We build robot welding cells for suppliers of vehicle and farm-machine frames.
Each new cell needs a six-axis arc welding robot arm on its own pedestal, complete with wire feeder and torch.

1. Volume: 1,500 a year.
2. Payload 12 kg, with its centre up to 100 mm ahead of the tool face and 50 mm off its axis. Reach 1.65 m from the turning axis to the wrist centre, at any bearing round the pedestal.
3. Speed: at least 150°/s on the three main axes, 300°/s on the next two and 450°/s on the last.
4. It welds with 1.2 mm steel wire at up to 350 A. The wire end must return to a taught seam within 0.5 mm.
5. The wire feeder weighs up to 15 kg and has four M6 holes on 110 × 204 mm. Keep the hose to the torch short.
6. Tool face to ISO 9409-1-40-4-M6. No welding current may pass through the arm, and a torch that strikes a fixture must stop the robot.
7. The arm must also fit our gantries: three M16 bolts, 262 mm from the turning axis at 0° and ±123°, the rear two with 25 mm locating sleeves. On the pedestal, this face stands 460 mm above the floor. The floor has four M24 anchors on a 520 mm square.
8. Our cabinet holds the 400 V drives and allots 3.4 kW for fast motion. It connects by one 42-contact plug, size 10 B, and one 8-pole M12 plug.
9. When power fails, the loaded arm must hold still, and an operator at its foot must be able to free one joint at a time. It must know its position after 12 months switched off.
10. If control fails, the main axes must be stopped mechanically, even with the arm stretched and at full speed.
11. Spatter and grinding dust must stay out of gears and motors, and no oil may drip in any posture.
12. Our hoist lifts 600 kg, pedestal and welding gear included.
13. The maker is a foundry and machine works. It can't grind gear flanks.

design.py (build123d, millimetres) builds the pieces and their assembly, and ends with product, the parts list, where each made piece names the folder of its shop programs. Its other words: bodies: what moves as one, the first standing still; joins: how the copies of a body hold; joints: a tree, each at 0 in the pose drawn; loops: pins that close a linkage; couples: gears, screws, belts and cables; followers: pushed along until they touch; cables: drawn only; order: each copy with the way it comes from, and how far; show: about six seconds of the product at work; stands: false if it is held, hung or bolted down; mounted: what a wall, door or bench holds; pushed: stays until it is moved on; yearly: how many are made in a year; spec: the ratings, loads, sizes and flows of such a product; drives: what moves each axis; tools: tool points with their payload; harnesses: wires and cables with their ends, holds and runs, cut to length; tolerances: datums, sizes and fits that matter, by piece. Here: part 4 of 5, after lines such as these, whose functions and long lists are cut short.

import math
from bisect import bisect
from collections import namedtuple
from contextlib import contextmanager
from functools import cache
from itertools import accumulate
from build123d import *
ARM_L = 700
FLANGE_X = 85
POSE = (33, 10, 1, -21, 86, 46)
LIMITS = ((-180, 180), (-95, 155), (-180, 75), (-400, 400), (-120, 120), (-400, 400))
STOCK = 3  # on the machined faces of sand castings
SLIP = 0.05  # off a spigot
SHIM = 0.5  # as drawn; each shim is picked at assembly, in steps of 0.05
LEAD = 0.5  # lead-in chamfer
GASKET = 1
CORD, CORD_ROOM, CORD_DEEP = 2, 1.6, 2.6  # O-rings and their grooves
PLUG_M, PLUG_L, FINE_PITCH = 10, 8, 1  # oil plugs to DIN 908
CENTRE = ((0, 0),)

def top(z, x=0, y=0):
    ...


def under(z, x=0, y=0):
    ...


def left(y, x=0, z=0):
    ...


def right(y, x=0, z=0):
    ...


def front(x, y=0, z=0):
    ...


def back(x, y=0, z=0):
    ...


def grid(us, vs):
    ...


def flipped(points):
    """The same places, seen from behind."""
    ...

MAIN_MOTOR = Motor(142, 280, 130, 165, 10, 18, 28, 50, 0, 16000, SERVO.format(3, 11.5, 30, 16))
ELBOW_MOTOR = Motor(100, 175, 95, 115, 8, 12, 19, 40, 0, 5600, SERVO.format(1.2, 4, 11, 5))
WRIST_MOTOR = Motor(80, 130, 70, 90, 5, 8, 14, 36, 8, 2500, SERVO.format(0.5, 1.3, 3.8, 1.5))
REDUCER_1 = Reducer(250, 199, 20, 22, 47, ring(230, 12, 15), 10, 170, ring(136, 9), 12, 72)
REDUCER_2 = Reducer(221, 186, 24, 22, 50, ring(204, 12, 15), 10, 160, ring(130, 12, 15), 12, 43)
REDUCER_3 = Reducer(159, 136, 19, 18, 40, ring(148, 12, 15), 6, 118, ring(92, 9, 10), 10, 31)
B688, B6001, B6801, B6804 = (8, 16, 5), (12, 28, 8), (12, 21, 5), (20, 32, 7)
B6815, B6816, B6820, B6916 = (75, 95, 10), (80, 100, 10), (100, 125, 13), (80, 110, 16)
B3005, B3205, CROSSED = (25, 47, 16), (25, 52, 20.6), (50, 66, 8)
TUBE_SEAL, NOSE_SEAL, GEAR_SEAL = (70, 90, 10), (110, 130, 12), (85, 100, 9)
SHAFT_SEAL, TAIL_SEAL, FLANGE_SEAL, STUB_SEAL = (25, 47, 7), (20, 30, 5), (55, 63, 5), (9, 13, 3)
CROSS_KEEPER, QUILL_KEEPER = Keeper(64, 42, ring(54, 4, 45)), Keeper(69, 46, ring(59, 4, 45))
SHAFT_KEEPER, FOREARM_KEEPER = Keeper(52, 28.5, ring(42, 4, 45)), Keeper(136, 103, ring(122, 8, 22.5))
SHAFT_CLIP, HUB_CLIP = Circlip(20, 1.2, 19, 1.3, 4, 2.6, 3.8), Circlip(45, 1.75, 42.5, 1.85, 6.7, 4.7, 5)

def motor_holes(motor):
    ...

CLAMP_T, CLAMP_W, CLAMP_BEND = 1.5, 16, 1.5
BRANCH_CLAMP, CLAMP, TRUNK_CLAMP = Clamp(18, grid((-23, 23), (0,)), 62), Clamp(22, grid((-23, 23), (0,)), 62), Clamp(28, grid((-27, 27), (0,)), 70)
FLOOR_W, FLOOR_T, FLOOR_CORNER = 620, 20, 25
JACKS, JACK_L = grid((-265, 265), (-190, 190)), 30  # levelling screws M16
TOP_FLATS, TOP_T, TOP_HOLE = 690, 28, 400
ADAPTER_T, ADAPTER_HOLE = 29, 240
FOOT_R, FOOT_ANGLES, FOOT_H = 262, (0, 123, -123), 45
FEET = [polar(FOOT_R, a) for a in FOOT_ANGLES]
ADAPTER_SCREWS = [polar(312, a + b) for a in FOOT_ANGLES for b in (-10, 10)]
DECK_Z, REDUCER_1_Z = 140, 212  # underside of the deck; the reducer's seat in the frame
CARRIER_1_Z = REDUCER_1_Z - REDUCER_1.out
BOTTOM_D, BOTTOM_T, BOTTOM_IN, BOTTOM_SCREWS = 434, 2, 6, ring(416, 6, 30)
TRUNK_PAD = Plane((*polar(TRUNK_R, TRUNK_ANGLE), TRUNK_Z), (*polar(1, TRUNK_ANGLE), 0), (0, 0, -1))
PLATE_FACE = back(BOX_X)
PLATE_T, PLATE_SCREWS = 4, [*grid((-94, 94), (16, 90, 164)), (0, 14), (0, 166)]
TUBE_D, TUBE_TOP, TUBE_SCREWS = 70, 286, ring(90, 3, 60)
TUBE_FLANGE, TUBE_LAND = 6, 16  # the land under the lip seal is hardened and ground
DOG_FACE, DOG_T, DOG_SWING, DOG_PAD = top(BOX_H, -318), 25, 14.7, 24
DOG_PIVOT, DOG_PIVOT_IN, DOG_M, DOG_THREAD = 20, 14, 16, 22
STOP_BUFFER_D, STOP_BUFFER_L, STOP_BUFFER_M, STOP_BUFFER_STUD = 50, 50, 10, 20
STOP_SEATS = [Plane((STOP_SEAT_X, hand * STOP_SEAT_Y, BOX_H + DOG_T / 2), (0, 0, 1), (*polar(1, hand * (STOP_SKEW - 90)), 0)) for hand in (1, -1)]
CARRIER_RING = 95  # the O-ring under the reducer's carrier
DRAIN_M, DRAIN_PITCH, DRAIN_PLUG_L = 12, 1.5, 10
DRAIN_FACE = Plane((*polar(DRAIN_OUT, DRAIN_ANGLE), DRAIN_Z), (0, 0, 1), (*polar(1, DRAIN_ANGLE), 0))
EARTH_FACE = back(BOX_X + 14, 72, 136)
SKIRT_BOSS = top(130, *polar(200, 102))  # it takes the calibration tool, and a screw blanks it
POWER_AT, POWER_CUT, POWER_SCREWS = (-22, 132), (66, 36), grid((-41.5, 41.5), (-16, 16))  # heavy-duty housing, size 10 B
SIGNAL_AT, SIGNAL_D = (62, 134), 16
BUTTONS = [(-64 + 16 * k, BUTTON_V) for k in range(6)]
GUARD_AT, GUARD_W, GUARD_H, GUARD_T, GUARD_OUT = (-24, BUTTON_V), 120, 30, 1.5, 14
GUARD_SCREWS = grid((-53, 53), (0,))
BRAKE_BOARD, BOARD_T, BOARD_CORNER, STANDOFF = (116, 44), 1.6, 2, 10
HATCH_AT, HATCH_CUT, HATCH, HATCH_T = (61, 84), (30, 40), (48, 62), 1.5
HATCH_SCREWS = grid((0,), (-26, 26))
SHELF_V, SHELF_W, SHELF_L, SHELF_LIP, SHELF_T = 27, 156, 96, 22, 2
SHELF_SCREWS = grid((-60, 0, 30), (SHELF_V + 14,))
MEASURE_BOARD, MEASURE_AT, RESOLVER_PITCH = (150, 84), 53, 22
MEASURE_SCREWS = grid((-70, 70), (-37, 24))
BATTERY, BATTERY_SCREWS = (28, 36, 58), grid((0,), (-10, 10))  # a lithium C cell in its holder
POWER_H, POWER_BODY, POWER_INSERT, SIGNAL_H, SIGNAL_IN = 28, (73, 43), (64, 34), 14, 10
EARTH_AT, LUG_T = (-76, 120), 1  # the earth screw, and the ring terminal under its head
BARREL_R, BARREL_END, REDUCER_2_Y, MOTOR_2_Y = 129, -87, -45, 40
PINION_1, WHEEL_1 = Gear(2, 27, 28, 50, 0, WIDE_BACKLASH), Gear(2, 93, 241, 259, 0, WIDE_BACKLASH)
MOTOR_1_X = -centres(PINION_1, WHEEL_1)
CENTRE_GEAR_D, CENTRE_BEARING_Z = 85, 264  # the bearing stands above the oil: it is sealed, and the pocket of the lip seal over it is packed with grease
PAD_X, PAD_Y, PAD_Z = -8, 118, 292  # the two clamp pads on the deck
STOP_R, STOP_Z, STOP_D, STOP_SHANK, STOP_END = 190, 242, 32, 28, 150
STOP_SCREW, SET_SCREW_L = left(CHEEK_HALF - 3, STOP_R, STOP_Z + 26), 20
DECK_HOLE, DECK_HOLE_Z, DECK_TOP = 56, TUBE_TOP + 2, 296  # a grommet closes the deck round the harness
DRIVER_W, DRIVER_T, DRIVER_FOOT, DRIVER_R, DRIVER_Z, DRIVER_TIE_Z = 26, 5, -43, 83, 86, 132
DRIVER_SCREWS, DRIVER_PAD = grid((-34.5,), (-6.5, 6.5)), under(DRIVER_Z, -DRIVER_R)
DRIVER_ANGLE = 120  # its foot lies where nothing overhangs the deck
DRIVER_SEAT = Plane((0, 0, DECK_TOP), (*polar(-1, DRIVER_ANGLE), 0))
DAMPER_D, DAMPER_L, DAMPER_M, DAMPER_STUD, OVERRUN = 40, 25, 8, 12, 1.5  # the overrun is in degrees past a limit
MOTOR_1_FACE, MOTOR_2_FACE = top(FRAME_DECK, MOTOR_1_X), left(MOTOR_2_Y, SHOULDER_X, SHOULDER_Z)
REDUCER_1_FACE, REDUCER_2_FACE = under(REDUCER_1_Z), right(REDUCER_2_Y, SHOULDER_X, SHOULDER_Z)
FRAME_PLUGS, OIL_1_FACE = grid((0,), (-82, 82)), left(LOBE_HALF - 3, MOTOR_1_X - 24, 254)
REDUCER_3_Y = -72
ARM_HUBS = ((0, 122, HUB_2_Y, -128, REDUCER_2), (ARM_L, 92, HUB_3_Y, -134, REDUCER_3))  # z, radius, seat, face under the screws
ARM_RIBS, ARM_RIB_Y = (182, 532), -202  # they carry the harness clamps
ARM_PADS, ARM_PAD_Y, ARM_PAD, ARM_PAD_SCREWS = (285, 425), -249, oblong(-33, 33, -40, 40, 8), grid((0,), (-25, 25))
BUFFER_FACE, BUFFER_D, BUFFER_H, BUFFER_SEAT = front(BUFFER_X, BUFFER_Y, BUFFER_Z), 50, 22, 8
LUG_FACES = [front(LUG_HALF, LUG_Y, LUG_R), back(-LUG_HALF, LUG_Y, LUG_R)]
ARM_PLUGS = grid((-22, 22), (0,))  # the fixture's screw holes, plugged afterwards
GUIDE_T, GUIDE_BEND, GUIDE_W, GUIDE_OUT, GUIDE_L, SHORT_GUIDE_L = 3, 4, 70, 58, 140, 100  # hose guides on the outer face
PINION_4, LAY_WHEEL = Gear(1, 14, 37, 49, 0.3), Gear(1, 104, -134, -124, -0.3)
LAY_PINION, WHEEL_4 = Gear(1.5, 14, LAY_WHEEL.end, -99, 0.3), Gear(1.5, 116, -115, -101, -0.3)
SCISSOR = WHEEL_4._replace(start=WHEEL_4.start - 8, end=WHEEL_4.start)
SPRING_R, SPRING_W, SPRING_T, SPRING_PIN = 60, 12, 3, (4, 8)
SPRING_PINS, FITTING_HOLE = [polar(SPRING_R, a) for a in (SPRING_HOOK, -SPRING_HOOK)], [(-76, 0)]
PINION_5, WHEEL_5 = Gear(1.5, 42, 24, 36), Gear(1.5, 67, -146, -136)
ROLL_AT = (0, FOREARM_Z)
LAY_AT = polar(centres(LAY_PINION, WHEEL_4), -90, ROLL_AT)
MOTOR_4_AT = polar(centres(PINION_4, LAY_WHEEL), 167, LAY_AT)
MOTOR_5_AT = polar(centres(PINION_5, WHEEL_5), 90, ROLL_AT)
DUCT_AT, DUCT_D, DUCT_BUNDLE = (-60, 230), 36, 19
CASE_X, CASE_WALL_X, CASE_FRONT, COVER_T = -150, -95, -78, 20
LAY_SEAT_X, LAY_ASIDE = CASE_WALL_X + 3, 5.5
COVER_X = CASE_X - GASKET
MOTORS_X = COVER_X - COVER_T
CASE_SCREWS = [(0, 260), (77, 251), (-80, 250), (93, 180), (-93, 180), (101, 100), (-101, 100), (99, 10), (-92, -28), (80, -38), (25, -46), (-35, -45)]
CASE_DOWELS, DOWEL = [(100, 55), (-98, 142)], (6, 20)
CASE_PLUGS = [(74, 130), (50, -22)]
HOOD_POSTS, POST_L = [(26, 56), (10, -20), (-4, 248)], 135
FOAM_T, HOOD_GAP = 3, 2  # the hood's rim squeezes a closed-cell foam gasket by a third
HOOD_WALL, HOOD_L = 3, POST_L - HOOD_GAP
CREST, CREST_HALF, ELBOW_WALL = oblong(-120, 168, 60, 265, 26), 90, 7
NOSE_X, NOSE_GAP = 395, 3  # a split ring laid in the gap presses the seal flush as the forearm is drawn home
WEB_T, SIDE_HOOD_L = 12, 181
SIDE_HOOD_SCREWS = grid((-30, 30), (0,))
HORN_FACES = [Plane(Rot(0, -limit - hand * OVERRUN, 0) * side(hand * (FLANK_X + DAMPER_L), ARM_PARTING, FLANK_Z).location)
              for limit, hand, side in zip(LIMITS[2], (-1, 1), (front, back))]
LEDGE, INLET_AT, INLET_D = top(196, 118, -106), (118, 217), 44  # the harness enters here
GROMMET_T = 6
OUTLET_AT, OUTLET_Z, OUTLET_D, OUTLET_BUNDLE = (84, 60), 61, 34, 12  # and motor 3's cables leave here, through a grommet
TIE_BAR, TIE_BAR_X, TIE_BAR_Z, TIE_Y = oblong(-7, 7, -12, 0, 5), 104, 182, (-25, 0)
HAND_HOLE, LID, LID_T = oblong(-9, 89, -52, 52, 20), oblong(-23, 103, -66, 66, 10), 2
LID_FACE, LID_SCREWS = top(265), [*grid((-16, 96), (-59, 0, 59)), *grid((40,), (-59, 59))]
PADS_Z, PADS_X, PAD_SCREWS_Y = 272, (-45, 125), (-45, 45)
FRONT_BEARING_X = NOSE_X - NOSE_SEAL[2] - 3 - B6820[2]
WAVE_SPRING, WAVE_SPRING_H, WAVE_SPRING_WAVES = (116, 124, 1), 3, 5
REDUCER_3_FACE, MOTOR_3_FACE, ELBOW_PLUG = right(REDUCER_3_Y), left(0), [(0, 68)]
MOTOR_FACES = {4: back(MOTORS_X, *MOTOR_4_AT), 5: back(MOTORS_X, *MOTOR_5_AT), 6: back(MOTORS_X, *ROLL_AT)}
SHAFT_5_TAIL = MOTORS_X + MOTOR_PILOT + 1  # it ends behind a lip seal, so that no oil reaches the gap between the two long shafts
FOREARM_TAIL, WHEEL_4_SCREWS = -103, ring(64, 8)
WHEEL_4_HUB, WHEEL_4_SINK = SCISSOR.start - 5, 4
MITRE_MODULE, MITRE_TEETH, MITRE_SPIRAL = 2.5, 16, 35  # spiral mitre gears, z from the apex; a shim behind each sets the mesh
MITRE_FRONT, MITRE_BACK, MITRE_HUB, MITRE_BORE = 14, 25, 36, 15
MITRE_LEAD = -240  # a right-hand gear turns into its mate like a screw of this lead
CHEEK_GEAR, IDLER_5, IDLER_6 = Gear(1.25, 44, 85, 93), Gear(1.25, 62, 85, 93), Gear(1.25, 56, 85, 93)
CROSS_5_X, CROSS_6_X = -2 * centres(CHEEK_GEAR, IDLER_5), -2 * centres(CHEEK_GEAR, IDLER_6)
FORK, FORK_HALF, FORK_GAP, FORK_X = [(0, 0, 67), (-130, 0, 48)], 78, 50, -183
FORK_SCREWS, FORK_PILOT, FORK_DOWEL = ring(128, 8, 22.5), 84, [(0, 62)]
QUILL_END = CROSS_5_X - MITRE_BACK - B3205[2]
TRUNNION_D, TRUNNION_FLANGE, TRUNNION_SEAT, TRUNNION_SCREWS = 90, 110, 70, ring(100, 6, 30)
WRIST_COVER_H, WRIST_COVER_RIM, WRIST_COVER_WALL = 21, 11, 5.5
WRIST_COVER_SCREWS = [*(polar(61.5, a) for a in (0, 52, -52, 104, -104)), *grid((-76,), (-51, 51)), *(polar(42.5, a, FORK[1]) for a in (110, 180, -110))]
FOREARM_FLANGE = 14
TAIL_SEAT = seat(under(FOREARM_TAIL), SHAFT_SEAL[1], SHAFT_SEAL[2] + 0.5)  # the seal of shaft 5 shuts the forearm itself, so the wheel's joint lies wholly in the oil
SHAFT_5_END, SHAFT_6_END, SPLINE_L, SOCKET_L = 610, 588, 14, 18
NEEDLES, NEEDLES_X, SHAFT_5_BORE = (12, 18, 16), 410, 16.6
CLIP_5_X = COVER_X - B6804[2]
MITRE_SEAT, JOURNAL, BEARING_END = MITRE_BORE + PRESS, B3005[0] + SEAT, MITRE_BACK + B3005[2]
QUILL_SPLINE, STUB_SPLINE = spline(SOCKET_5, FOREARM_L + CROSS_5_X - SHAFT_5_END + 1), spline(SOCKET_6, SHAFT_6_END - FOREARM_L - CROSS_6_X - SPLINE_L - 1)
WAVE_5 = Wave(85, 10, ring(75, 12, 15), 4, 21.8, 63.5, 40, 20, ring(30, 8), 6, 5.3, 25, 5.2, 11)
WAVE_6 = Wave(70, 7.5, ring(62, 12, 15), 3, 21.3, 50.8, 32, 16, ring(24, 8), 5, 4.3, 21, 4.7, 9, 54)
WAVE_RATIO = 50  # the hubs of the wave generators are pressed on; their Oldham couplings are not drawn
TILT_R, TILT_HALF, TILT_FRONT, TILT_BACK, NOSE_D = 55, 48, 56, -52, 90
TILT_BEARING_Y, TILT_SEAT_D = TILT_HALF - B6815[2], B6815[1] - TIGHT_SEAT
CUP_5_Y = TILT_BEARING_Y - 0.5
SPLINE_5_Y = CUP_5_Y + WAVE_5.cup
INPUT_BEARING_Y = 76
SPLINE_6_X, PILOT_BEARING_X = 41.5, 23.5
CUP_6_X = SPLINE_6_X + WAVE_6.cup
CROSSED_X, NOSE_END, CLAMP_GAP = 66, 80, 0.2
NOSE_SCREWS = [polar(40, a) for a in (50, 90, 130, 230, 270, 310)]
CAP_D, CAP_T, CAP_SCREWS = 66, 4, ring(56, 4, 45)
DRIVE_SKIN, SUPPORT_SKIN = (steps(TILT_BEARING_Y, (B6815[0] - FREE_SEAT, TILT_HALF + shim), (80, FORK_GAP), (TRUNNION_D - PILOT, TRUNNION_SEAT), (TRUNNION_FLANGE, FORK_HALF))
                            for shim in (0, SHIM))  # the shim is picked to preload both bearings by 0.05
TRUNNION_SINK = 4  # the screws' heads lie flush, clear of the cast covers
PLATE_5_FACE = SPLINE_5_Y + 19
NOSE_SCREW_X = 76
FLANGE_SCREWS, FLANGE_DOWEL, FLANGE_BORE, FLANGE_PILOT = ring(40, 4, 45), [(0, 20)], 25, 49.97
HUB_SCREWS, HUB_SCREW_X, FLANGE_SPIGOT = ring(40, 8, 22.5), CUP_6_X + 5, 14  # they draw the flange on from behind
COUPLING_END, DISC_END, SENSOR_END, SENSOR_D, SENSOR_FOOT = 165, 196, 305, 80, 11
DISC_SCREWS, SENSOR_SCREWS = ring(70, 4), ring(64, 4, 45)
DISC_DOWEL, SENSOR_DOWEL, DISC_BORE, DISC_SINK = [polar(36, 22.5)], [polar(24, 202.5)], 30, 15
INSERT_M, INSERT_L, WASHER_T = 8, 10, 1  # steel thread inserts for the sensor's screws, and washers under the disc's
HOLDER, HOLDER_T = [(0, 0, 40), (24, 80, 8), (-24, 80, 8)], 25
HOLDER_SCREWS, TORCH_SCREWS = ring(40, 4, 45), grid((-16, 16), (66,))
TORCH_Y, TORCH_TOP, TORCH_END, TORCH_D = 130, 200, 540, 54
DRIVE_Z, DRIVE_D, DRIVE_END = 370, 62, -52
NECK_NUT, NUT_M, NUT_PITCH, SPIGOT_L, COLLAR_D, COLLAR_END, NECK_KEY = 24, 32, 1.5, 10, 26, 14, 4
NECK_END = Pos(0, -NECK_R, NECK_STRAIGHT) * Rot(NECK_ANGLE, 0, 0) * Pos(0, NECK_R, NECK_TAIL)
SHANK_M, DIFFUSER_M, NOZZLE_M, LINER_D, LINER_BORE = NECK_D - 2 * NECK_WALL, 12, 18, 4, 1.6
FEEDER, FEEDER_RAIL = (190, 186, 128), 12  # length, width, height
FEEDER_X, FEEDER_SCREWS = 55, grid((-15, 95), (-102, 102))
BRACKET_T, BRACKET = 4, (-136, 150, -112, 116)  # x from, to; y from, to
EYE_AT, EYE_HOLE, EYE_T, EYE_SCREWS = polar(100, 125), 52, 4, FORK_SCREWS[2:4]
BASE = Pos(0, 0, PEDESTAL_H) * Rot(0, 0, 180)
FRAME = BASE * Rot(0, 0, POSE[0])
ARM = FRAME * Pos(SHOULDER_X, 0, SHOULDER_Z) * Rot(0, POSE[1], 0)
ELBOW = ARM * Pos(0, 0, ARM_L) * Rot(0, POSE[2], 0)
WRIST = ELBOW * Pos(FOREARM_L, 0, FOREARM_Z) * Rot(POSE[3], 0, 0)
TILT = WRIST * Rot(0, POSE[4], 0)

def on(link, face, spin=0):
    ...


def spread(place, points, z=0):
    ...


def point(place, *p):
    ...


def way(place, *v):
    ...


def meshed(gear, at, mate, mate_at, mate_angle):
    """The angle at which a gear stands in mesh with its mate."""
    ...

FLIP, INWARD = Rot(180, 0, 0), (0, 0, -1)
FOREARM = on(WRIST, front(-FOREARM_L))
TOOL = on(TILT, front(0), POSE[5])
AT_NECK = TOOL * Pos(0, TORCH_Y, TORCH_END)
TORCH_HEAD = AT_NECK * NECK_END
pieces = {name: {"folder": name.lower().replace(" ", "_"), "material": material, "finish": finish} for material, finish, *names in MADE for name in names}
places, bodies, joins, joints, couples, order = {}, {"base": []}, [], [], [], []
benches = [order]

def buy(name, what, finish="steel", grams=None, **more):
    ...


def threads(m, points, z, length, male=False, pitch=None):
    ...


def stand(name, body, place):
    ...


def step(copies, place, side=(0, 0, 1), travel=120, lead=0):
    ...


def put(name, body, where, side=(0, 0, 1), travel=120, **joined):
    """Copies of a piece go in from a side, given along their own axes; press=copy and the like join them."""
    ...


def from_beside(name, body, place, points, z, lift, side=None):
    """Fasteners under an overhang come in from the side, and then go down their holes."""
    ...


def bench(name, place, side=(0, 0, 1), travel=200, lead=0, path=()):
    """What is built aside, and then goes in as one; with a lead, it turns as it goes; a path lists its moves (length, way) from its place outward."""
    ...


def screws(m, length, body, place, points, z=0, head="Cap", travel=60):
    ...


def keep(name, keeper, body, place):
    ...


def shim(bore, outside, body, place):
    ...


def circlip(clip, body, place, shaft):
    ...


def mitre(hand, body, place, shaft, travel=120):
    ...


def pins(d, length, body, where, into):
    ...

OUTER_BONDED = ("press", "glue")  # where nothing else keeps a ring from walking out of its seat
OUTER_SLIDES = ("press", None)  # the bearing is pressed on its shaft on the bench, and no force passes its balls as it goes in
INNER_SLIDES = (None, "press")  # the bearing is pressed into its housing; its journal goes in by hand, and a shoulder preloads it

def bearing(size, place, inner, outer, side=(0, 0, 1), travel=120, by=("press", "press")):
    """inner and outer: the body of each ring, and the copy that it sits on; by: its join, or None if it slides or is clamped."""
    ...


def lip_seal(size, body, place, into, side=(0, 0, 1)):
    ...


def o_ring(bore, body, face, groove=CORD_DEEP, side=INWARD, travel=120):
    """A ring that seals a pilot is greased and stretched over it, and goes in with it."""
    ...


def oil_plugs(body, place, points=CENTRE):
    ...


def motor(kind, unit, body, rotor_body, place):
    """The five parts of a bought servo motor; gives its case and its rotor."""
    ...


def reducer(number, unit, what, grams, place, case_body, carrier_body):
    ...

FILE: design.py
def hinge(name, parent, body, place, z=0, **more):
    joints.append({"name": name, "type": "hinge", "on": parent, "moves": body, "at": point(place, 0, 0, z), "axis": way(place), **more})


def axis(number, parent, body, place, z):
    hinge(f"axis {number}", parent, body, place, z, range=[limit - POSE[number - 1] for limit in LIMITS[number - 1]],
          after={f"axis {n}": 0 for n in range(1, 7) if n != number})


def geared(body, parent, place, z, drive, ratio, between, **more):
    hinge(body, parent, body, place, z)
    couples.append({"follows": body, "drive": drive, "ratio": ratio, "between": between, **more})


CYCLOIDAL = {1: "hollow cycloidal reducer 120C with main bearings for a tilting moment of 3920 N m, 36.75 to 1, 1176 N m, peak 2940 N m",
             2: "cycloidal reducer 125N with main bearings, 121 to 1, 1225 N m, peak 3060 N m",
             3: "cycloidal reducer 42N with main bearings, 126 to 1, 412 N m, peak 1030 N m"}
RATIOS = {1: 36.75, 2: 121, 3: 126}
STRAIN_WAVE = {n: f"strain wave reducer, cup component set {size}, 50 to 1, {torque} N m, with Oldham coupling" for n, size, torque in ((5, 25, 39), (6, 20, 25))}
for n, grams in ((5, 420), (6, 280)):
    for part, share in (("Circular spline", 0.5), ("Flexspline", 0.2), ("Wave generator", 0.3)):
        buy(f"{part} {n}", STRAIN_WAVE[n], "steel", share * grams)

# ================================================================ the order of assembly
# ---- base, axis 1
put("Base", "base", BASE)
AT_REDUCER_1, AT_MOTOR_1 = on(FRAME, REDUCER_1_FACE), on(FRAME, MOTOR_1_FACE)
o_ring(CARRIER_RING, "base", on(BASE, top(CARRIER_1_Z)), CORD_ROOM, (0, 0, 1))
with bench("turret", FRAME):
    put("Frame", "frame", FRAME)
    lip_seal(TUBE_SEAL, "frame", on(FRAME, under(CENTRE_BEARING_Z + B6816[2] + TUBE_SEAL[2] + 1)), "Frame-1")
    with bench("reducer 1", AT_REDUCER_1):
        unit = reducer(1, REDUCER_1, CYCLOIDAL[1], 19500, AT_REDUCER_1, "frame", "base")
        places["Reducer 1 carrier"] = [on(BASE, REDUCER_1_FACE)]
        step(unit, FRAME)
        o_ring(REDUCER_1.pilot, "frame", AT_REDUCER_1)
        with bench("centre gear", FRAME):  # it comes loose with the reducer, and takes its wheel and its bearing on the press; the outer ring slides into the frame
            put(buy("Reducer 1 centre gear", CYCLOIDAL[1], grams=800), "centre gear", FRAME)
            put("Axis 1 wheel", "centre gear", FRAME, press="Reducer 1 centre gear-1")
            bearing(B6816, on(FRAME, top(CENTRE_BEARING_Z)), ("centre gear", "Reducer 1 centre gear-1"), ("frame", "Frame-1"), by=OUTER_SLIDES)
    screws(10, 35, "frame", AT_REDUCER_1, REDUCER_1.holes, REDUCER_1.flange)
    put("Stop pin", "frame", FRAME * Pos(STOP_R, 0, STOP_Z), INWARD)
    pieces["Set screw"] = {"bought": f"ISO4026 M8x{SET_SCREW_L}"}
    put("Set screw", "frame", on(FRAME, left((STOP_SHANK - SLIP) / 2 + SET_SCREW_L, STOP_R, STOP_SCREW.origin.Z)), travel=50)
screws(12, 45, "base", on(BASE, under(DECK_Z)), REDUCER_1.hub_holes, travel=200)
with bench("cable tube", BASE, INWARD, 300):
    put("Cable tube", "base", BASE)
    o_ring(TUBE_D, "base", on(BASE, under(DECK_Z)), travel=160)
screws(5, 16, "base", on(BASE, under(DECK_Z)), TUBE_SCREWS, TUBE_FLANGE, travel=160)
put(buy("Drain plug", "taper screw plug M12 x 1.5, DIN 906, with sealant", "zinc steel", 7, threads=threads(DRAIN_M, CENTRE, 0, -DRAIN_PLUG_L, True, DRAIN_PITCH)), "base", on(BASE, DRAIN_FACE), travel=40)
screws(8, 12, "base", on(BASE, SKIRT_BOSS), CENTRE, travel=20)
AT_DOG = on(BASE, DOG_FACE)
buy("Stop buffer", "polyurethane buffer 50 x 50, 95 Shore A, between steel plates, with stud M10", "#d9731a plastic", 180, material="TPU", threads=threads(STOP_BUFFER_M, CENTRE, 0, -STOP_BUFFER_STUD, True))
for face in STOP_SEATS:
    from_beside("Stop buffer", "base", on(BASE, face), CENTRE, 0, STOP_BUFFER_STUD + 1, (1, 0))
put("Stop dog", "dog", AT_DOG * Pos(0, 0, 0.1), (-1, 0, 0), 200)
put(buy("Dog pivot", "shoulder screw ISO 7379, 20 x 40, M16, 12.9, black oxide, with thread sealant", "blackened steel", 200, threads=threads(DOG_M, CENTRE, -DOG_PIVOT_IN, -DOG_THREAD, True)), "base", AT_DOG)
# The driver comes up through the cable tube, and its foot is hooked over the deck
DRIVER = FRAME * Rot(0, 0, DRIVER_ANGLE - 180)
benches[-1].append({"put": [stand("Harness driver", "frame", DRIVER)], "path": [[0, 0, 4], [round(DECK_HOLE / 2 * c, 2) for c in way(DRIVER, 1, 0, 0)], [0, 0, -400]]})
screws(5, 12, "frame", on(FRAME, DRIVER_SEAT), DRIVER_SCREWS, DRIVER_T)

# ---- shoulder
MOTOR_1 = AT_MOTOR_1 * Rot(0, 0, 180) * FLIP
with bench("motor 1", AT_MOTOR_1):
    drive_1 = motor("Main", MAIN_MOTOR, "frame", "rotor 1", MOTOR_1)
    places["Main motor rotor"] = [AT_MOTOR_1 * Rot(0, 0, meshed(PINION_1, (MOTOR_1_X, 0), WHEEL_1, (0, 0), 0)) * FLIP]
    put("Axis 1 pinion", "rotor 1", places["Main motor rotor"], press=drive_1[1])  # the motors' maker presses pinions and shafts on, with the rotor backed up
    o_ring(MAIN_MOTOR.pilot, "frame", AT_MOTOR_1)
screws(10, 30, "frame", AT_MOTOR_1, motor_holes(MAIN_MOTOR), MAIN_MOTOR.flange, travel=320)
AT_REDUCER_2, AT_MOTOR_2 = on(FRAME, REDUCER_2_FACE), on(FRAME, MOTOR_2_FACE)
with bench("reducer 2", AT_REDUCER_2):
    step(reducer(2, REDUCER_2, CYCLOIDAL[2], 13900, AT_REDUCER_2, "frame", "lower arm"), AT_REDUCER_2)
    o_ring(REDUCER_2.pilot, "frame", AT_REDUCER_2)
places["Reducer 2 carrier"] = [on(ARM, right(REDUCER_2_Y))]
screws(10, 40, "frame", AT_REDUCER_2, REDUCER_2.holes, REDUCER_2.flange)
oil_plugs("frame", AT_MOTOR_2, FRAME_PLUGS)
oil_plugs("frame", on(FRAME, OIL_1_FACE))
MOTOR_2 = AT_MOTOR_2 * Rot(0, 0, -90) * FLIP
with bench("motor 2", AT_MOTOR_2):
    drive_2 = motor("Main", MAIN_MOTOR, "frame", "rotor 2", MOTOR_2)
    put(buy("Reducer 2 input gear", CYCLOIDAL[2], grams=600), "rotor 2", MOTOR_2, press=drive_2[1])
    o_ring(MAIN_MOTOR.pilot, "frame", AT_MOTOR_2)
screws(10, 30, "frame", AT_MOTOR_2, motor_holes(MAIN_MOTOR), MAIN_MOTOR.flange, travel=320)

# ---- lower arm
buy("Damper", "polyurethane buffer 40 x 25, 90 Shore A, on a steel plate with stud M8", "black rubber", 60, material="TPU", threads=threads(DAMPER_M, CENTRE, 0, -DAMPER_STUD, True))
with bench("lower arm", ARM, (0, -1, 0)):
    put("Lower arm", "lower arm", ARM)
    for face in LUG_FACES:
        put("Damper", "lower arm", on(ARM, face), travel=40)

screws(12, 50, "lower arm", on(ARM, right(ARM_HUBS[0][3])), REDUCER_2.hub_holes, travel=150)
for z, _, _, floor, _ in ARM_HUBS:
    oil_plugs("lower arm", on(ARM, right(floor - STOCK, 0, z)), ARM_PLUGS)
for name, z in zip(("Long hose guide", "Short hose guide"), ARM_PADS):
    put(name, "lower arm", on(ARM, right(ARM_PAD_Y, 0, z)))
    screws(6, 16, "lower arm", on(ARM, right(ARM_PAD_Y, 0, z)), ARM_PAD_SCREWS, GUIDE_T, travel=90)
put(buy("Arm buffer", "rubber buffer 50 x 22 with steel washer", "black rubber", 60, material="rubber NBR"), "lower arm", on(ARM, BUFFER_FACE))
screws(8, 20, "lower arm", on(ARM, BUFFER_FACE), CENTRE, BUFFER_SEAT)

# ---- upper arm
GEARS = on(ELBOW, front(0))
ROLL, LAY = GEARS * Pos(*ROLL_AT), GEARS * Pos(*LAY_AT)
AT_REDUCER_3, AT_MOTOR_3, AT_COVER = on(ELBOW, REDUCER_3_FACE), on(ELBOW, MOTOR_3_FACE), on(ELBOW, back(MOTORS_X))
MOTOR_3 = AT_MOTOR_3 * Rot(0, 0, 90) * FLIP
MOTOR_4, MOTOR_5, MOTOR_6 = (GEARS * Pos(*at, MOTORS_X) * Rot(0, 0, spin) for at, spin in ((MOTOR_4_AT, 0), (MOTOR_5_AT, 90), (ROLL_AT, 90)))
RIGHT, LEFT = on(WRIST, right(0)), on(WRIST, left(0))
CROSS_5, CROSS_6, IDLE_5, IDLE_6 = RIGHT * Pos(CROSS_5_X, 0), LEFT * Pos(CROSS_6_X, 0), RIGHT * Pos(CROSS_5_X / 2, 0), LEFT * Pos(CROSS_6_X / 2, 0)
AT_QUILL, AT_STUB = on(WRIST, back(CROSS_5_X), 180), on(WRIST, front(CROSS_6_X))
SPINDLE, TILT_AXIS, TILT_REAR = on(TILT, left(0)), on(TILT, front(0)), on(TILT, back(0))
HALF_TOOTH = Rot(0, 0, 180 / MITRE_TEETH)
with bench("upper arm", ELBOW, (0, 1, 0)):
    put("Elbow housing", "elbow", ELBOW)
    with bench("reducer 3", AT_REDUCER_3):
        step(reducer(3, REDUCER_3, CYCLOIDAL[3], 6300, AT_REDUCER_3, "elbow", "lower arm"), AT_REDUCER_3)
        o_ring(REDUCER_3.pilot, "elbow", AT_REDUCER_3)
    places["Reducer 3 carrier"] = [on(ARM, right(REDUCER_3_Y, 0, ARM_L))]
    screws(6, 30, "elbow", AT_REDUCER_3, REDUCER_3.holes, REDUCER_3.flange)
    for face in HORN_FACES:
        put("Damper", "elbow", on(ELBOW, face), travel=40)
    oil_plugs("elbow", AT_MOTOR_3, ELBOW_PLUG)
    with bench("motor 3", AT_MOTOR_3):
        drive_3 = motor("Elbow", ELBOW_MOTOR, "elbow", "rotor 3", MOTOR_3)
        put(buy("Reducer 3 input gear", CYCLOIDAL[3], grams=280), "rotor 3", MOTOR_3, press=drive_3[1])
        o_ring(ELBOW_MOTOR.pilot, "elbow", AT_MOTOR_3)
    pieces["Elbow motor case"]["threads"] = threads(5, [p[::-1] for p in SIDE_HOOD_SCREWS], -ELBOW_MOTOR.length, 9)
    screws(8, 25, "elbow", AT_MOTOR_3, motor_holes(ELBOW_MOTOR), ELBOW_MOTOR.flange, travel=200)

    # forearm and its gears
    lip_seal(GEAR_SEAL, "elbow", ROLL * Pos(0, 0, CASE_WALL_X + B6916[2] + GEAR_SEAL[2] + 2) * FLIP, "Elbow housing-1")
    put(buy("Wave spring", "wave spring washer for bearing 6820, 124 x 116 x 1, free height 6, 300 N at 3", material="spring steel"), "elbow", ROLL * Pos(0, 0, FRONT_BEARING_X - WAVE_SPRING_H))
    with bench("forearm", ROLL, travel=520):
        put("Forearm", "forearm", FOREARM)
        lip_seal(SHAFT_SEAL, "forearm", on(FOREARM, under(FOREARM_TAIL + TAIL_SEAT.depth)), "Forearm-1")
        lip_seal(NOSE_SEAL, "elbow", ROLL * Pos(0, 0, NOSE_X) * FLIP, "Elbow housing-1")
        bearing(B6820, ROLL * Pos(0, 0, FRONT_BEARING_X), ("forearm", "Forearm-1"), ("elbow", "Elbow housing-1"), INWARD, 500, OUTER_SLIDES)
    bearing(B6916, ROLL * Pos(0, 0, CASE_WALL_X), ("forearm", "Forearm-1"), ("elbow", "Elbow housing-1"), INWARD)
    keep("Forearm keeper", FOREARM_KEEPER, "elbow", on(ELBOW, back(CASE_WALL_X, *ROLL_AT)))
    shim(B6916[0], 88, "forearm", on(FOREARM, under(CASE_WALL_X)))
    with bench("split wheel", ROLL, INWARD):
        put("Axis 4 wheel", "forearm", FOREARM)
        pins(*SPRING_PIN, "forearm", FOREARM * Pos(*SPRING_PINS[0], WHEEL_4.start - SPRING_T + SPRING_PIN[1]) * FLIP, "Axis 4 wheel-1")
        put("Scissor spring", "forearm", on(FOREARM, under(WHEEL_4.start)))
        put("Scissor wheel", "forearm", FOREARM, INWARD)
        pins(*SPRING_PIN, "forearm", FOREARM * Pos(*SPRING_PINS[1], WHEEL_4.start - 0.2) * FLIP, "Scissor wheel-1")
        circlip(HUB_CLIP, "forearm", on(FOREARM, under(SCISSOR.start), 22.5), "Axis 4 wheel-1")
    screws(6, 20, "forearm", on(FOREARM, under(WHEEL_4.start + WHEEL_4_SINK)), WHEEL_4_SCREWS)
    with bench("lay shaft", LAY, path=((B6001[2] + LEAD, INWARD), (LAY_ASIDE, (0, -1, 0)), (200, INWARD))):
        put("Lay shaft", "lay shaft", LAY * Rot(0, 0, meshed(LAY_PINION, LAY_AT, WHEEL_4, ROLL_AT, POSE[3])))
        put("Lay wheel", "lay shaft", LAY, INWARD, press="Lay shaft-1")
        for place, housing in ((LAY * Pos(0, 0, LAY_SEAT_X), "Elbow housing-1"), (LAY * Pos(0, 0, COVER_X) * FLIP, "Gear cover-1")):
            bearing(B6001, place, ("lay shaft", "Lay shaft-1"), ("elbow", housing), by=OUTER_SLIDES)
    pins(*DOWEL, "elbow", spread(on(ELBOW, back(CASE_X)), flipped(CASE_DOWELS), -9.5), "Elbow housing-1")
    put("Gear gasket", "elbow", GEARS * Pos(0, 0, COVER_X), INWARD)
    with bench("gear cover", ROLL, INWARD, 800):
        put("Gear cover", "elbow", ELBOW)
        bearing(B6804, ROLL * Pos(0, 0, CLIP_5_X), ("shaft 5", "Shaft 5-1"), ("elbow", "Gear cover-1"))
        keep("Shaft keeper", SHAFT_KEEPER, "elbow", ROLL * Pos(0, 0, COVER_X))
        with bench("shaft 5", ROLL):
            put("Shaft 5", "shaft 5", FOREARM)
            put(buy("Needle bearing", "drawn cup needle bearing HK1216-2RS, 12 x 18 x 16, sealed and greased, 10000 rpm", grams=12, material="bearing steel"),
                "shaft 5", FOREARM * Pos(0, 0, NEEDLES_X), travel=SHAFT_5_END - NEEDLES_X + 20, press="Shaft 5-1")
            put("Axis 5 wheel", "shaft 5", ROLL, INWARD, press="Shaft 5-1")
        circlip(SHAFT_CLIP, "shaft 5", on(FOREARM, under(CLIP_5_X)), "Shaft 5-1")
        lip_seal(TAIL_SEAL, "elbow", ROLL * Pos(0, 0, SHAFT_5_TAIL), "Gear cover-1", INWARD)
    screws(5, 25, "elbow", AT_COVER, flipped(CASE_SCREWS), -6)
    oil_plugs("elbow", AT_COVER, flipped(CASE_PLUGS))
    with bench("motor 4", ROLL, INWARD):
        drive_4 = motor("Wrist", WRIST_MOTOR, "elbow", "rotor 4", MOTOR_4)
        put("Axis 4 pinion", "rotor 4", MOTOR_4 * Rot(0, 0, meshed(PINION_4, MOTOR_4_AT, LAY_WHEEL, LAY_AT, 0)), press=drive_4[1])
        o_ring(WRIST_MOTOR.pilot, "elbow", on(ELBOW, MOTOR_FACES[4]))
    with bench("motor 5", ROLL, INWARD):
        drive_5 = motor("Wrist", WRIST_MOTOR, "elbow", "rotor 5", MOTOR_5)
        put("Axis 5 pinion", "rotor 5", MOTOR_5 * Rot(0, 0, meshed(PINION_5, MOTOR_5_AT, WHEEL_5, ROLL_AT, 0) - 90), press=drive_5[1])
        o_ring(WRIST_MOTOR.pilot, "elbow", on(ELBOW, MOTOR_FACES[5]))
    with bench("motor 6", ROLL, INWARD, 800):
        drive_6 = motor("Wrist", WRIST_MOTOR, "elbow", "shaft 6", MOTOR_6)
        o_ring(WRIST_MOTOR.pilot, "elbow", on(ELBOW, MOTOR_FACES[6]))
        put("Shaft 6", "shaft 6", FOREARM, press=drive_6[1])
    for face in MOTOR_FACES.values():
        screws(5, 16, "elbow", on(ELBOW, face), motor_holes(WRIST_MOTOR), WRIST_MOTOR.flange, travel=180)
    pieces["Hood post"]["threads"] = threads(6, CENTRE, -2, -7, True) + threads(5, CENTRE, POST_L, -10)
    pieces["Gear cover"]["threads"] = [{"male": False, "d": 6, "pitch": 1, "from": [MOTORS_X, y, z], "to": [MOTORS_X + 11, y, z]} for y, z in HOOD_POSTS]
    put("Hood post", "elbow", spread(AT_COVER, flipped(HOOD_POSTS)), travel=200)

    with bench("wrist", FOREARM):
        put("Wrist fork", "forearm", WRIST)
        with bench("stub", AT_STUB, INWARD):
            put("Stub", "stub", AT_STUB)
            mitres = {"stub": mitre("left", "stub", AT_STUB, "Stub-1", 140)}
            bearing(B3005, AT_STUB * Pos(0, 0, MITRE_BACK), ("stub", "Stub-1"), ("forearm", "Wrist fork-1"), by=OUTER_BONDED)
        with bench("quill", AT_QUILL):
            put("Quill", "quill", AT_QUILL)
            bearing(B3205, AT_QUILL * Pos(0, 0, MITRE_BACK), ("quill", "Quill-1"), ("forearm", "Wrist fork-1"))
            mitres["quill"] = mitre("left", "quill", AT_QUILL, "Quill-1")
            lip_seal(STUB_SEAL, "quill", on(AT_QUILL, under(QUILL_SPLINE.end - LEAD)), "Quill-1", INWARD)
        keep("Quill keeper", QUILL_KEEPER, "forearm", on(WRIST, back(QUILL_END)))
        for n, cross in ((5, CROSS_5), (6, CROSS_6)):
            body = f"cross shaft {n}"
            with bench(body, cross, travel=90, lead=MITRE_LEAD):
                shaft = put("Cross shaft", body, cross)
                bearing(B3005, cross * Pos(0, 0, MITRE_BACK), (body, shaft), ("forearm", "Wrist fork-1"), INWARD)
                bearing(B3005, cross * Pos(0, 0, FORK_HALF - B3005[2]), (body, shaft), ("forearm", "Wrist fork-1"))
                mitres[body] = mitre("right", body, cross * HALF_TOOTH, shaft)
            keep("Cross keeper", CROSS_KEEPER, "forearm", cross * Pos(0, 0, FORK_HALF))
            put("Cheek gear", body, cross, press=shaft)

        with bench("tilt housing", WRIST, (1, 0, 0)):
            put("Tilt housing", "tilt", TILT)
            bearing(B6801, TILT_AXIS * Pos(0, 0, PILOT_BEARING_X), ("wave shaft 6", "Wave shaft 6-1"), ("tilt", "Tilt housing-1"))
            with bench("wave shaft 6", TILT_REAR):
                put("Wave shaft 6", "wave shaft 6", TILT_REAR)
                mitres["wave shaft 6"] = mitre("left", "wave shaft 6", TILT_REAR, "Wave shaft 6-1")
                bearing(B3005, TILT_REAR * Pos(0, 0, MITRE_BACK), ("wave shaft 6", "Wave shaft 6-1"), ("tilt", "Tilt housing-1"))
            put("Tilt cap", "tilt", TILT_REAR)
            screws(4, 10, "tilt", TILT_REAR, CAP_SCREWS, CAP_T - TILT_BACK, "Button")
            with bench("tilt spindle", SPINDLE, travel=60, lead=MITRE_LEAD):
                put("Tilt spindle", "tilt spindle", SPINDLE)
                mitres["tilt spindle"] = mitre("right", "tilt spindle", SPINDLE * HALF_TOOTH, "Tilt spindle-1")
                bearing(B3005, SPINDLE * Pos(0, 0, MITRE_BACK), ("tilt spindle", "Tilt spindle-1"), ("tilt", "Tilt housing-1"))
            keep("Cross keeper", CROSS_KEEPER, "tilt", SPINDLE * Pos(0, 0, BEARING_END))
            put("Wave generator 6", "wave shaft 6", on(TILT_AXIS, under(SPLINE_6_X)), INWARD, press="Wave shaft 6-1")
            with bench("nose", TILT_AXIS):  # the wave generator is turned slowly as the meshed splines slide over it
                put("Bearing nose", "tilt", TILT_AXIS)
                with bench("output", TILT_AXIS):
                    put("Output hub", "flange", TOOL)
                    bearing(CROSSED, TILT_AXIS * Pos(0, 0, CROSSED_X), ("flange", "Output hub-1"), ("tilt", "Bearing nose-1"), by=(None, None))
                    put("Tool flange", "flange", TOOL)
                    screws(4, 12, "flange", on(TOOL, under(HUB_SCREW_X)), HUB_SCREWS)
                    put("Flexspline 6", "flange", on(TOOL, under(SPLINE_6_X)))
                    screws(WAVE_6.boss_screw, 12, "flange", on(TOOL, under(CUP_6_X)), WAVE_6.boss_holes, WAVE_6.boss_t)
                put("Circular spline 6", "tilt", on(TILT_AXIS, under(SPLINE_6_X)))
                screws(WAVE_6.screw, 16, "tilt", on(TILT_AXIS, under(SPLINE_6_X)), WAVE_6.holes, WAVE_6.width)
                with bench("nose cap", TILT_AXIS):
                    put("Nose cap", "tilt", TILT_AXIS)
                    lip_seal(FLANGE_SEAL, "tilt", on(TILT_AXIS, under(NOSE_END)), "Nose cap-1", INWARD)
            screws(4, 30, "tilt", TILT_AXIS, NOSE_SCREWS, NOSE_SCREW_X)
            for side, trunnion in ((RIGHT, "Drive trunnion-1"), (LEFT, "Support trunnion-1")):
                bearing(B6815, side * Pos(0, 0, TILT_BEARING_Y), ("forearm", trunnion), ("tilt", "Tilt housing-1"), by=INNER_SLIDES)

        put("Drive trunnion", "forearm", RIGHT)
        screws(4, 12, "forearm", RIGHT, TRUNNION_SCREWS, FORK_HALF - TRUNNION_SINK)
        put("Flexspline 5", "tilt", on(TILT, right(-SPLINE_5_Y)))
        screws(WAVE_5.boss_screw, 16, "tilt", on(TILT, right(-CUP_5_Y)), WAVE_5.boss_holes, WAVE_5.boss_t)
        put("Circular spline 5", "forearm", RIGHT * Pos(0, 0, SPLINE_5_Y))
        with bench("wave shaft 5", RIGHT):
            put("Wave shaft 5", "wave shaft 5", RIGHT)
            bearing(B6001, RIGHT * Pos(0, 0, INPUT_BEARING_Y), ("wave shaft 5", "Wave shaft 5-1"), ("forearm", "Bearing plate-1"), by=OUTER_BONDED)
            put("Bearing plate", "forearm", RIGHT, INWARD)
            put("Wave generator 5", "wave shaft 5", RIGHT * Pos(0, 0, SPLINE_5_Y), INWARD, press="Wave shaft 5-1")
            put("Cheek gear", "wave shaft 5", RIGHT, press="Wave shaft 5-1")
            bearing(B688, RIGHT * Pos(0, 0, CUP_5_Y), ("wave shaft 5", "Wave shaft 5-1"), ("tilt", "Tilt housing-1"), INWARD, by=OUTER_SLIDES)
        screws(4, 25, "forearm", RIGHT, WAVE_5.holes, PLATE_5_FACE)
        with bench("support trunnion", LEFT):
            put("Support trunnion", "forearm", LEFT)
            shim(B6815[0], 81, "forearm", on(LEFT, under(TILT_HALF + SHIM)))
            for k in (2, 1):
                bearing(B6001, LEFT * Pos(0, 0, FORK_HALF - k * B6001[2]), ("hub shaft", "Hub shaft-1"), ("forearm", "Support trunnion-1"), by=OUTER_BONDED)
            put("Hub shaft", "hub shaft", SPINDLE, INWARD)
            put("Cheek gear", "hub shaft", LEFT, press="Hub shaft-1")
        screws(4, 12, "forearm", LEFT, TRUNNION_SCREWS, FORK_HALF - TRUNNION_SINK)
        for n, side, idle, idler in ((5, RIGHT, IDLE_5, IDLER_5), (6, LEFT, IDLE_6, IDLER_6)):
            pin = put("Idler pin", "forearm", idle, press="Wrist fork-1")
            with bench(f"idler {n}", idle):
                gear = put(f"Axis {n} idler", f"idler {n}", idle * Rot(0, 0, 180 / idler.teeth))
                bearing(B6001, idle * Pos(0, 0, idler.start), ("forearm", pin), (f"idler {n}", gear), by=OUTER_BONDED)
            cover = side * Pos(0, 0, FORK_HALF + GASKET)
            put("Wrist gasket", "forearm", side * Pos(0, 0, FORK_HALF))
            put("Wrist cover", "forearm", cover)
            screws(4, 16, "forearm", cover, WRIST_COVER_SCREWS, 8)
            oil_plugs("forearm", cover * Pos(0, 0, WRIST_COVER_H + 2))
        pins(*DOWEL, "forearm", spread(on(WRIST, back(FORK_X)), FORK_DOWEL, -10), "Wrist fork-1")
    AT_EYE = on(WRIST, back(FORK_X - FOREARM_FLANGE))
    pieces["Cap screw M6x25"] = {"bought": "ISO4762 M6x25"}
    from_beside("Cap screw M6x25", "forearm", AT_EYE, [p for p in FORK_SCREWS if p not in EYE_SCREWS], 0, 26)
    put("Hose eye", "forearm", AT_EYE, (*EYE_AT, 0))
    screws(6, 30, "forearm", AT_EYE, EYE_SCREWS, EYE_T)
    put(buy("Hose bush", "slit guide bush for a 38 mm hose package in a 52 mm hole", "black rubber", material="TPU"), "forearm", AT_EYE * Pos(*EYE_AT, EYE_T), travel=30, press="Hose eye-1")
screws(10, 40, "lower arm", on(ARM, right(ARM_HUBS[1][3], 0, ARM_L)), REDUCER_3.hub_holes, travel=150)

# ---- connector plate with the boards and the battery
PANEL = on(BASE, PLATE_FACE) * Pos(0, 0, GASKET)
POWER, SIGNAL = spread(PANEL, (POWER_AT, SIGNAL_AT), PLATE_T)
GUARD, HATCH_PLACE = spread(PANEL, (GUARD_AT, HATCH_AT), PLATE_T + GASKET)
SHELF = PANEL * Pos(0, SHELF_V) * Rot(-90, 0, 0)
MEASURE = SHELF * Pos(0, MEASURE_AT, SHELF_T + STANDOFF)
BRAKES = PANEL * Pos(*GUARD_AT, -STANDOFF) * FLIP
buy("Standoff", "hexagon standoff M3 x 10, female both ends", "brass", 2, threads=threads(3, CENTRE, 0, STANDOFF))
BASE_EARTH, PLATE_EARTH = on(BASE, EARTH_FACE), on(PANEL, under(0, *EARTH_AT))
screws(5, 12, "base", BASE_EARTH, CENTRE, LUG_T, "Button")
put("Plate gasket", "base", on(BASE, PLATE_FACE))
with bench("connector plate", PANEL):
    put("Connector plate", "base", PANEL)
    screws(4, 6, "base", PLATE_EARTH, CENTRE, LUG_T, "Button")
    SOCKET = "heavy-duty bulkhead connector size 10 B with gasket, 42 crimp contacts and earth, 10 A, 600 V to UL"
    step([stand(buy("Power socket", SOCKET, "dark grey paint", 140), "base", POWER), stand(buy("Power insert", SOCKET, "grey plastic", 70), "base", POWER)], POWER)
    screws(4, 8, "base", POWER, POWER_SCREWS, 4, "Button")
    FINE, COUPLING_NUT = {"d": SIGNAL_D, "pitch": 1.5, "from": [0, 0, 0]}, {"d": 12, "pitch": 1, "from": [0, 0, 5], "to": [0, 0, SIGNAL_H]}
    put(buy("Signal socket", "M12 panel socket, 8 poles, thread M16 x 1.5", "nickel", 20,
            threads=[{**FINE, "male": True, "to": [0, 0, -SIGNAL_IN]}, {**COUPLING_NUT, "male": True}]), "base", SIGNAL)
    put(buy("Socket nut", "panel nut M16 x 1.5", "nickel", 3, threads=[{**FINE, "male": False, "to": [0, 0, 3]}]), "base", on(SIGNAL, under(-PLATE_T)))
    with bench("brake board", BRAKES):
        put("Brake board", "base", BRAKES)
        put(buy("Brake button", "sealed push button for boards, 24 V 3 A", "black plastic", 4), "base", spread(PANEL, BUTTONS), solder="Brake board-1")
        put("Standoff", "base", spread(BRAKES * FLIP, GUARD_SCREWS))
        screws(3, 6, "base", BRAKES, GUARD_SCREWS, BOARD_T, "Button")
    put("Button gasket", "base", GUARD * Pos(0, 0, -GASKET))
    put("Button guard", "base", GUARD)
    screws(3, 10, "base", GUARD, GUARD_SCREWS, GUARD_T, "Button")
    with bench("measurement board", PANEL, INWARD):
        put("Board shelf", "base", SHELF)
        pieces["Clinch nut"] = {"bought": "CLINCH M4"}
        put("Clinch nut", "base", [spot * FLIP for spot in spread(PANEL, SHELF_SCREWS, -SHELF_T)], travel=20, press="Board shelf-1")
        put("Standoff", "base", spread(MEASURE, MEASURE_SCREWS, -STANDOFF))
        screws(3, 6, "base", MEASURE * FLIP, [(u, -v) for u, v in MEASURE_SCREWS], STANDOFF + SHELF_T, "Button")
        put("Measurement board", "base", MEASURE)
        screws(3, 6, "base", MEASURE, MEASURE_SCREWS, BOARD_T, "Button")
    screws(4, 8, "base", PANEL, SHELF_SCREWS, PLATE_T, "Button")
    put("Hatch gasket", "base", HATCH_PLACE * Pos(0, 0, -GASKET))
    with bench("battery", PANEL):
        put("Battery hatch", "base", HATCH_PLACE)
        put(buy("Battery", "lithium back-up battery 3.6 V 8.5 Ah in its holder, with fuse and lead", "grey plastic", 70, threads=threads(3, BATTERY_SCREWS, 0, -6)), "base", HATCH_PLACE, INWARD)
        screws(3, 6, "base", HATCH_PLACE, BATTERY_SCREWS, HATCH_T, "Button")
    screws(4, 8, "base", HATCH_PLACE, HATCH_SCREWS, HATCH_T, "Button")
screws(5, 12, "base", PANEL, PLATE_SCREWS, PLATE_T, "Button")

# ---- the harness is pulled in here; then its clamps and the covers
CLAMPS = {"base": ("base", on(BASE, TRUNK_PAD)), "driver": ("frame", on(DRIVER, DRIVER_PAD)),
          "left": ("frame", on(FRAME, top(PAD_Z, PAD_X, PAD_Y))), "right": ("frame", on(FRAME, top(PAD_Z, PAD_X, -PAD_Y))),
          "low": ("lower arm", on(ARM, right(ARM_RIB_Y, 0, ARM_RIBS[0]))), "high": ("lower arm", on(ARM, right(ARM_RIB_Y, 0, ARM_RIBS[1]))), "elbow": ("elbow", on(ELBOW, LEDGE))}
put("Inlet grommet", "elbow", on(ELBOW, right(GROMMET_T - CREST_HALF, *INLET_AT)), travel=50, press="Elbow housing-1")
AT_DECK = on(DRIVER, top(DECK_HOLE_Z))
holds = {"turret": {"by": put("Deck grommet", "frame", AT_DECK, travel=30, press="Frame-1"), "at": point(AT_DECK, 0, 0, 3), "along": way(AT_DECK)},
         "leg": {"tie": "Harness driver-1", "at": point(DRIVER, 0, 0, DRIVER_TIE_Z), "along": way(DRIVER, 0, -0.3, 1)},
         **{f"bar {k}": {"tie": "Elbow housing-1", "at": point(ELBOW, TIE_BAR_X, y, TIE_BAR_Z + OUTLET_BUNDLE / 2), "along": way(ELBOW, 0, 1, 0)} for k, y in enumerate(TIE_Y, 1)}}
for name, piece, hole, place, into in (("outlet", "Outlet grommet", OUTLET_D, on(ELBOW, under(OUTLET_Z, *OUTLET_AT)), "Elbow housing-1"),
                                       ("duct", "Duct grommet", DUCT_D, on(ELBOW, back(MOTORS_X, *DUCT_AT)), "Gear cover-1")):
    buy(piece, f"slit sealing grommet for a {hole} mm hole, with butyl between the cables", "black rubber", material="rubber NBR")
    holds[name] = {"by": put(piece, "elbow", place, travel=30, press=into), "at": point(place, 0, 0, -3), "along": way(place)}
for name, (body, place) in CLAMPS.items():
    piece, size = ("Trunk clamp", TRUNK_CLAMP) if name in ("base", "driver") else ("Branch clamp", BRANCH_CLAMP) if name == "left" else ("Harness clamp", CLAMP)
    holds[name] = {"by": put(piece, body, place, travel=80), "at": point(place, 0, 0, size.bundle / 2), "along": way(place, 0, 1, 0)}
    screws(6, 16, body, place, size.holes, CLAMP_T, travel=30)
AT_LID = on(ELBOW, LID_FACE)
put("Lid gasket", "elbow", AT_LID)
put("Elbow lid", "elbow", AT_LID * Pos(0, 0, GASKET))

screws(4, 10, "elbow", AT_LID, LID_SCREWS, GASKET + LID_T, "Button")
put("Hood gasket", "elbow", AT_COVER, travel=200)
put("Rear hood", "elbow", AT_COVER * Pos(0, 0, HOOD_GAP), travel=200)
screws(5, 12, "elbow", AT_COVER, flipped(HOOD_POSTS), POST_L + HOOD_WALL, "Button")
put("Side hood", "elbow", AT_MOTOR_3, travel=200)
screws(5, 12, "elbow", AT_MOTOR_3, SIDE_HOOD_SCREWS, SIDE_HOOD_L, "Button")
put("Bottom plate", "base", on(BASE, under(BOTTOM_IN)))
screws(5, 8, "base", on(BASE, under(BOTTOM_IN)), BOTTOM_SCREWS, BOTTOM_T, "Button")

# ---- on site: the pedestal
with bench("pedestal", BASE, INWARD):
    put("Floor plate", "base", Location())
    put("Column", "base", Pos(0, 0, FLOOR_T), weld="Floor plate-1")  # MAG fillet welds all round
    put("Top plate", "base", BASE * Pos(0, 0, -ADAPTER_T - TOP_T), weld="Column-1")
    pieces["Levelling screw"] = {"bought": f"ISO4017 M16x{JACK_L}"}
    put("Levelling screw", "base", spread(Location(), JACKS, JACK_L))
    put("Adapter plate", "base", BASE)
    screws(16, 55, "base", BASE, ADAPTER_SCREWS, travel=80)
    put("Guide sleeve", "base", spread(BASE, FEET[1:]))
pieces.update({"Foot washer": {"bought": "ISO7089 M16"}, "Foot bolt": {"bought": "ISO4017 M16x75"}})
put("Foot washer", "base", spread(BASE, FEET, FOOT_H), travel=100)
from_beside("Foot bolt", "base", BASE, FEET, FOOT_H + 3, 100)
# The plug's locking clip latches it on the socket
put(buy("Power plug", "heavy-duty hood size 10 B with locking clip, side entry, 42 contacts", "black paint", 320), "base", POWER, clamp="Power socket-1")
put(buy("Signal plug", "M12 cable plug, 8 poles, screened", "black plastic", 35, threads=[{**COUPLING_NUT, "male": False}]), "base", SIGNAL)

# ---- welding gear
AT_BRACKET = ELBOW * Pos(0, 0, PADS_Z)
AT_FEEDER = AT_BRACKET * Pos(0, 0, BRACKET_T)
put("Feeder bracket", "elbow", AT_BRACKET, travel=200)
screws(8, 20, "elbow", AT_FEEDER, grid(PADS_X, PAD_SCREWS_Y))
put(buy("Wire feeder", "four-roll robot wire feeder, 42 V", "#6f6966 paint", 5500), "elbow", AT_FEEDER)
screws(6, 25, "elbow", AT_FEEDER, FEEDER_SCREWS, FEEDER_RAIL, travel=160)
from_beside(buy("Feeder nut", "ISO7040 M6"), "elbow", AT_BRACKET * FLIP, FEEDER_SCREWS, 0, 15, (1, 0))
pins(*DOWEL, "flange", spread(TOOL, FLANGE_DOWEL, FLANGE_X - 9.5), "Tool flange-1")
put("Coupling", "flange", TOOL)
screws(6, 20, "flange", TOOL, FLANGE_SCREWS, FLANGE_X + 12, travel=100)
pins(*DOWEL, "flange", spread(TOOL, DISC_DOWEL, COUPLING_END - 10), "Coupling-1")
put("Insulating disc", "flange", TOOL)
put(buy("Thread insert", "steel thread insert M5, outside M8 x 1, 10 long", "zinc steel", 2, threads=threads(5, CENTRE, 0, -INSERT_L) + threads(INSERT_M, CENTRE, 0, -INSERT_L, True, FINE_PITCH)),
    "flange", spread(TOOL, SENSOR_SCREWS, DISC_END - 0.2), travel=30)
pieces["Washer M5"] = {"bought": "ISO7089 M5"}
put("Washer M5", "flange", spread(TOOL, DISC_SCREWS, DISC_END - DISC_SINK), travel=40)
screws(5, 25, "flange", TOOL, DISC_SCREWS, DISC_END - DISC_SINK + WASHER_T)
pins(*DOWEL, "flange", spread(TOOL, SENSOR_DOWEL, DISC_END - 10), "Insulating disc-1")
put(buy("Shock sensor", "torch shock sensor with a normally closed contact, 24 V", "#9b9794 paint", 900, threads=threads(6, HOLDER_SCREWS, SENSOR_END, -12)), "flange", TOOL)
screws(5, 20, "flange", TOOL, SENSOR_SCREWS, DISC_END + SENSOR_FOOT, travel=110)
put("Torch holder", "flange", TOOL * Pos(0, 0, SENSOR_END))
screws(6, 25, "flange", TOOL, HOLDER_SCREWS, SENSOR_END + HOLDER_T - 9)
TORCH = "push-pull MIG torch drive, 350 A"
step([stand(buy("Torch drive", TORCH, "black plastic", 1650, threads=threads(6, TORCH_SCREWS, SENSOR_END + HOLDER_T, 14)), "flange", TOOL),
      stand(buy("Torch motor cap", TORCH, "#d8401c plastic", 40), "flange", on(TOOL, right(DRIVE_END, 0, DRIVE_Z)))], TOOL, travel=150)
pieces["Torch drive"]["threads"] += threads(NUT_M, [(0, TORCH_Y)], TORCH_END, SPIGOT_L, True, NUT_PITCH)
screws(6, 35, "flange", TOOL * Rot(0, 180, 0), TORCH_SCREWS, -SENSOR_END)
NECK = "MIG torch neck, 45 degrees, gas-cooled, 350 A, with glass-silicone jacket and insulating union nut"
with bench("torch neck", AT_NECK):
    buy("Torch neck", NECK, "copper", material="copper", threads=[{"male": False, "d": SHANK_M, "pitch": FINE_PITCH, "from": point(NECK_END), "to": point(NECK_END, 0, 0, -10)}])
    buy("Neck sleeve", NECK, "#c9c6c0 plastic", material="silicone")
    buy("Neck lock nut", NECK, "#d8d6d0 plastic", material="PBT-GF30", threads=threads(NUT_M, CENTRE, 1, SPIGOT_L, False, NUT_PITCH))
    step([stand(name, "flange", AT_NECK) for name in ("Torch neck", "Neck sleeve", "Neck lock nut")], AT_NECK)
    put(buy("Gas diffuser", "MIG tip holder M6 with gas holes, 350 A", "brass", material="brass C360",
            threads=threads(SHANK_M, CENTRE, 0, -8, True, FINE_PITCH) + threads(DIFFUSER_M, CENTRE, 0, 12, True, FINE_PITCH) + threads(6, CENTRE, 24, -6.5)), "flange", TORCH_HEAD)
    liner = buy("Neck liner", "bare steel spiral liner 4 x 1.6 for 1.2 mm wire, with its nipple", grams=20, flexible=True)
    benches[-1].append({"put": [stand(liner, "flange", AT_NECK)], "in_place": "threaded"})
    put(buy("Contact tip", "MIG contact tip M6 for 1.2 mm wire", "copper", 9, threads=threads(6, CENTRE, 24, -6, True)), "flange", TORCH_HEAD)
    put(buy("Nozzle insulator", "MIG nozzle insulator, glass-mica ceramic between two threaded brass shells, 350 A", "white ceramic", 8,
            threads=threads(DIFFUSER_M, CENTRE, 0, 12, False, FINE_PITCH) + threads(NOZZLE_M, CENTRE, 2, 10, True, FINE_PITCH)), "flange", TORCH_HEAD)
    put(buy("Gas nozzle", "MIG gas nozzle, screw-on, mouth 14 mm, nickel-plated copper", "nickel", material="copper", threads=threads(NOZZLE_M, CENTRE, 2, 12, False, FINE_PITCH)), "flange", TORCH_HEAD)

# ================================================================ joints and drive trains
axis(1, "base", "frame", FRAME, REDUCER_1_Z)
axis(2, "frame", "lower arm", on(ARM, left(0)), REDUCER_2_Y)
axis(3, "lower arm", "elbow", AT_MOTOR_3, REDUCER_3_Y)
axis(4, "elbow", "forearm", ROLL, FRONT_BEARING_X + 6)
axis(5, "forearm", "tilt", LEFT, TILT_BEARING_Y + 5)
axis(6, "tilt", "flange", TILT_AXIS, CROSSED_X + 4)
hinge("stop dog", "base", "dog", AT_DOG, DOG_T / 2, range=[-DOG_SWING, DOG_SWING])
geared("centre gear", "frame", FRAME, CENTRE_BEARING_Z + 5, "axis 1", -RATIOS[1], ["Reducer 1 centre gear-1", "Reducer 1 carrier-1"], unit=True)
geared("rotor 1", "frame", AT_MOTOR_1, 10, "centre gear", -WHEEL_1.teeth / PINION_1.teeth, ["Axis 1 pinion-1", "Axis 1 wheel-1"])
geared("rotor 2", "frame", AT_MOTOR_2, 10, "axis 2", RATIOS[2], ["Reducer 2 input gear-1", "Reducer 2 carrier-1"], unit=True)
geared("rotor 3", "elbow", AT_MOTOR_3, 5, "axis 3", -RATIOS[3], ["Reducer 3 input gear-1", "Reducer 3 carrier-1"], unit=True)
geared("lay shaft", "elbow", LAY, LAY_SEAT_X + 4, "axis 4", -WHEEL_4.teeth / LAY_PINION.teeth, ["Lay shaft-1", "Axis 4 wheel-1"])
geared("rotor 4", "elbow", MOTOR_4, -5, "lay shaft", -LAY_WHEEL.teeth / PINION_4.teeth, ["Axis 4 pinion-1", "Lay wheel-1"])
# axis 5: motor, spur pair, outer shaft, quill, mitre pair, right cheek, strain wave set
geared("wave shaft 5", "forearm", RIGHT, INPUT_BEARING_Y + 4, "axis 5", WAVE_RATIO, ["Wave generator 5-1", "Flexspline 5-1"], unit=True)
geared("idler 5", "forearm", IDLE_5, IDLER_5.start + 4, "wave shaft 5", -CHEEK_GEAR.teeth / IDLER_5.teeth, ["Axis 5 idler-1", "Cheek gear-3"])
geared("cross shaft 5", "forearm", CROSS_5, BEARING_END - 8, "idler 5", -IDLER_5.teeth / CHEEK_GEAR.teeth, ["Cheek gear-1", "Axis 5 idler-1"])
geared("quill", "forearm", AT_QUILL, BEARING_END - 8, "cross shaft 5", -1, [mitres["quill"], mitres["cross shaft 5"]])
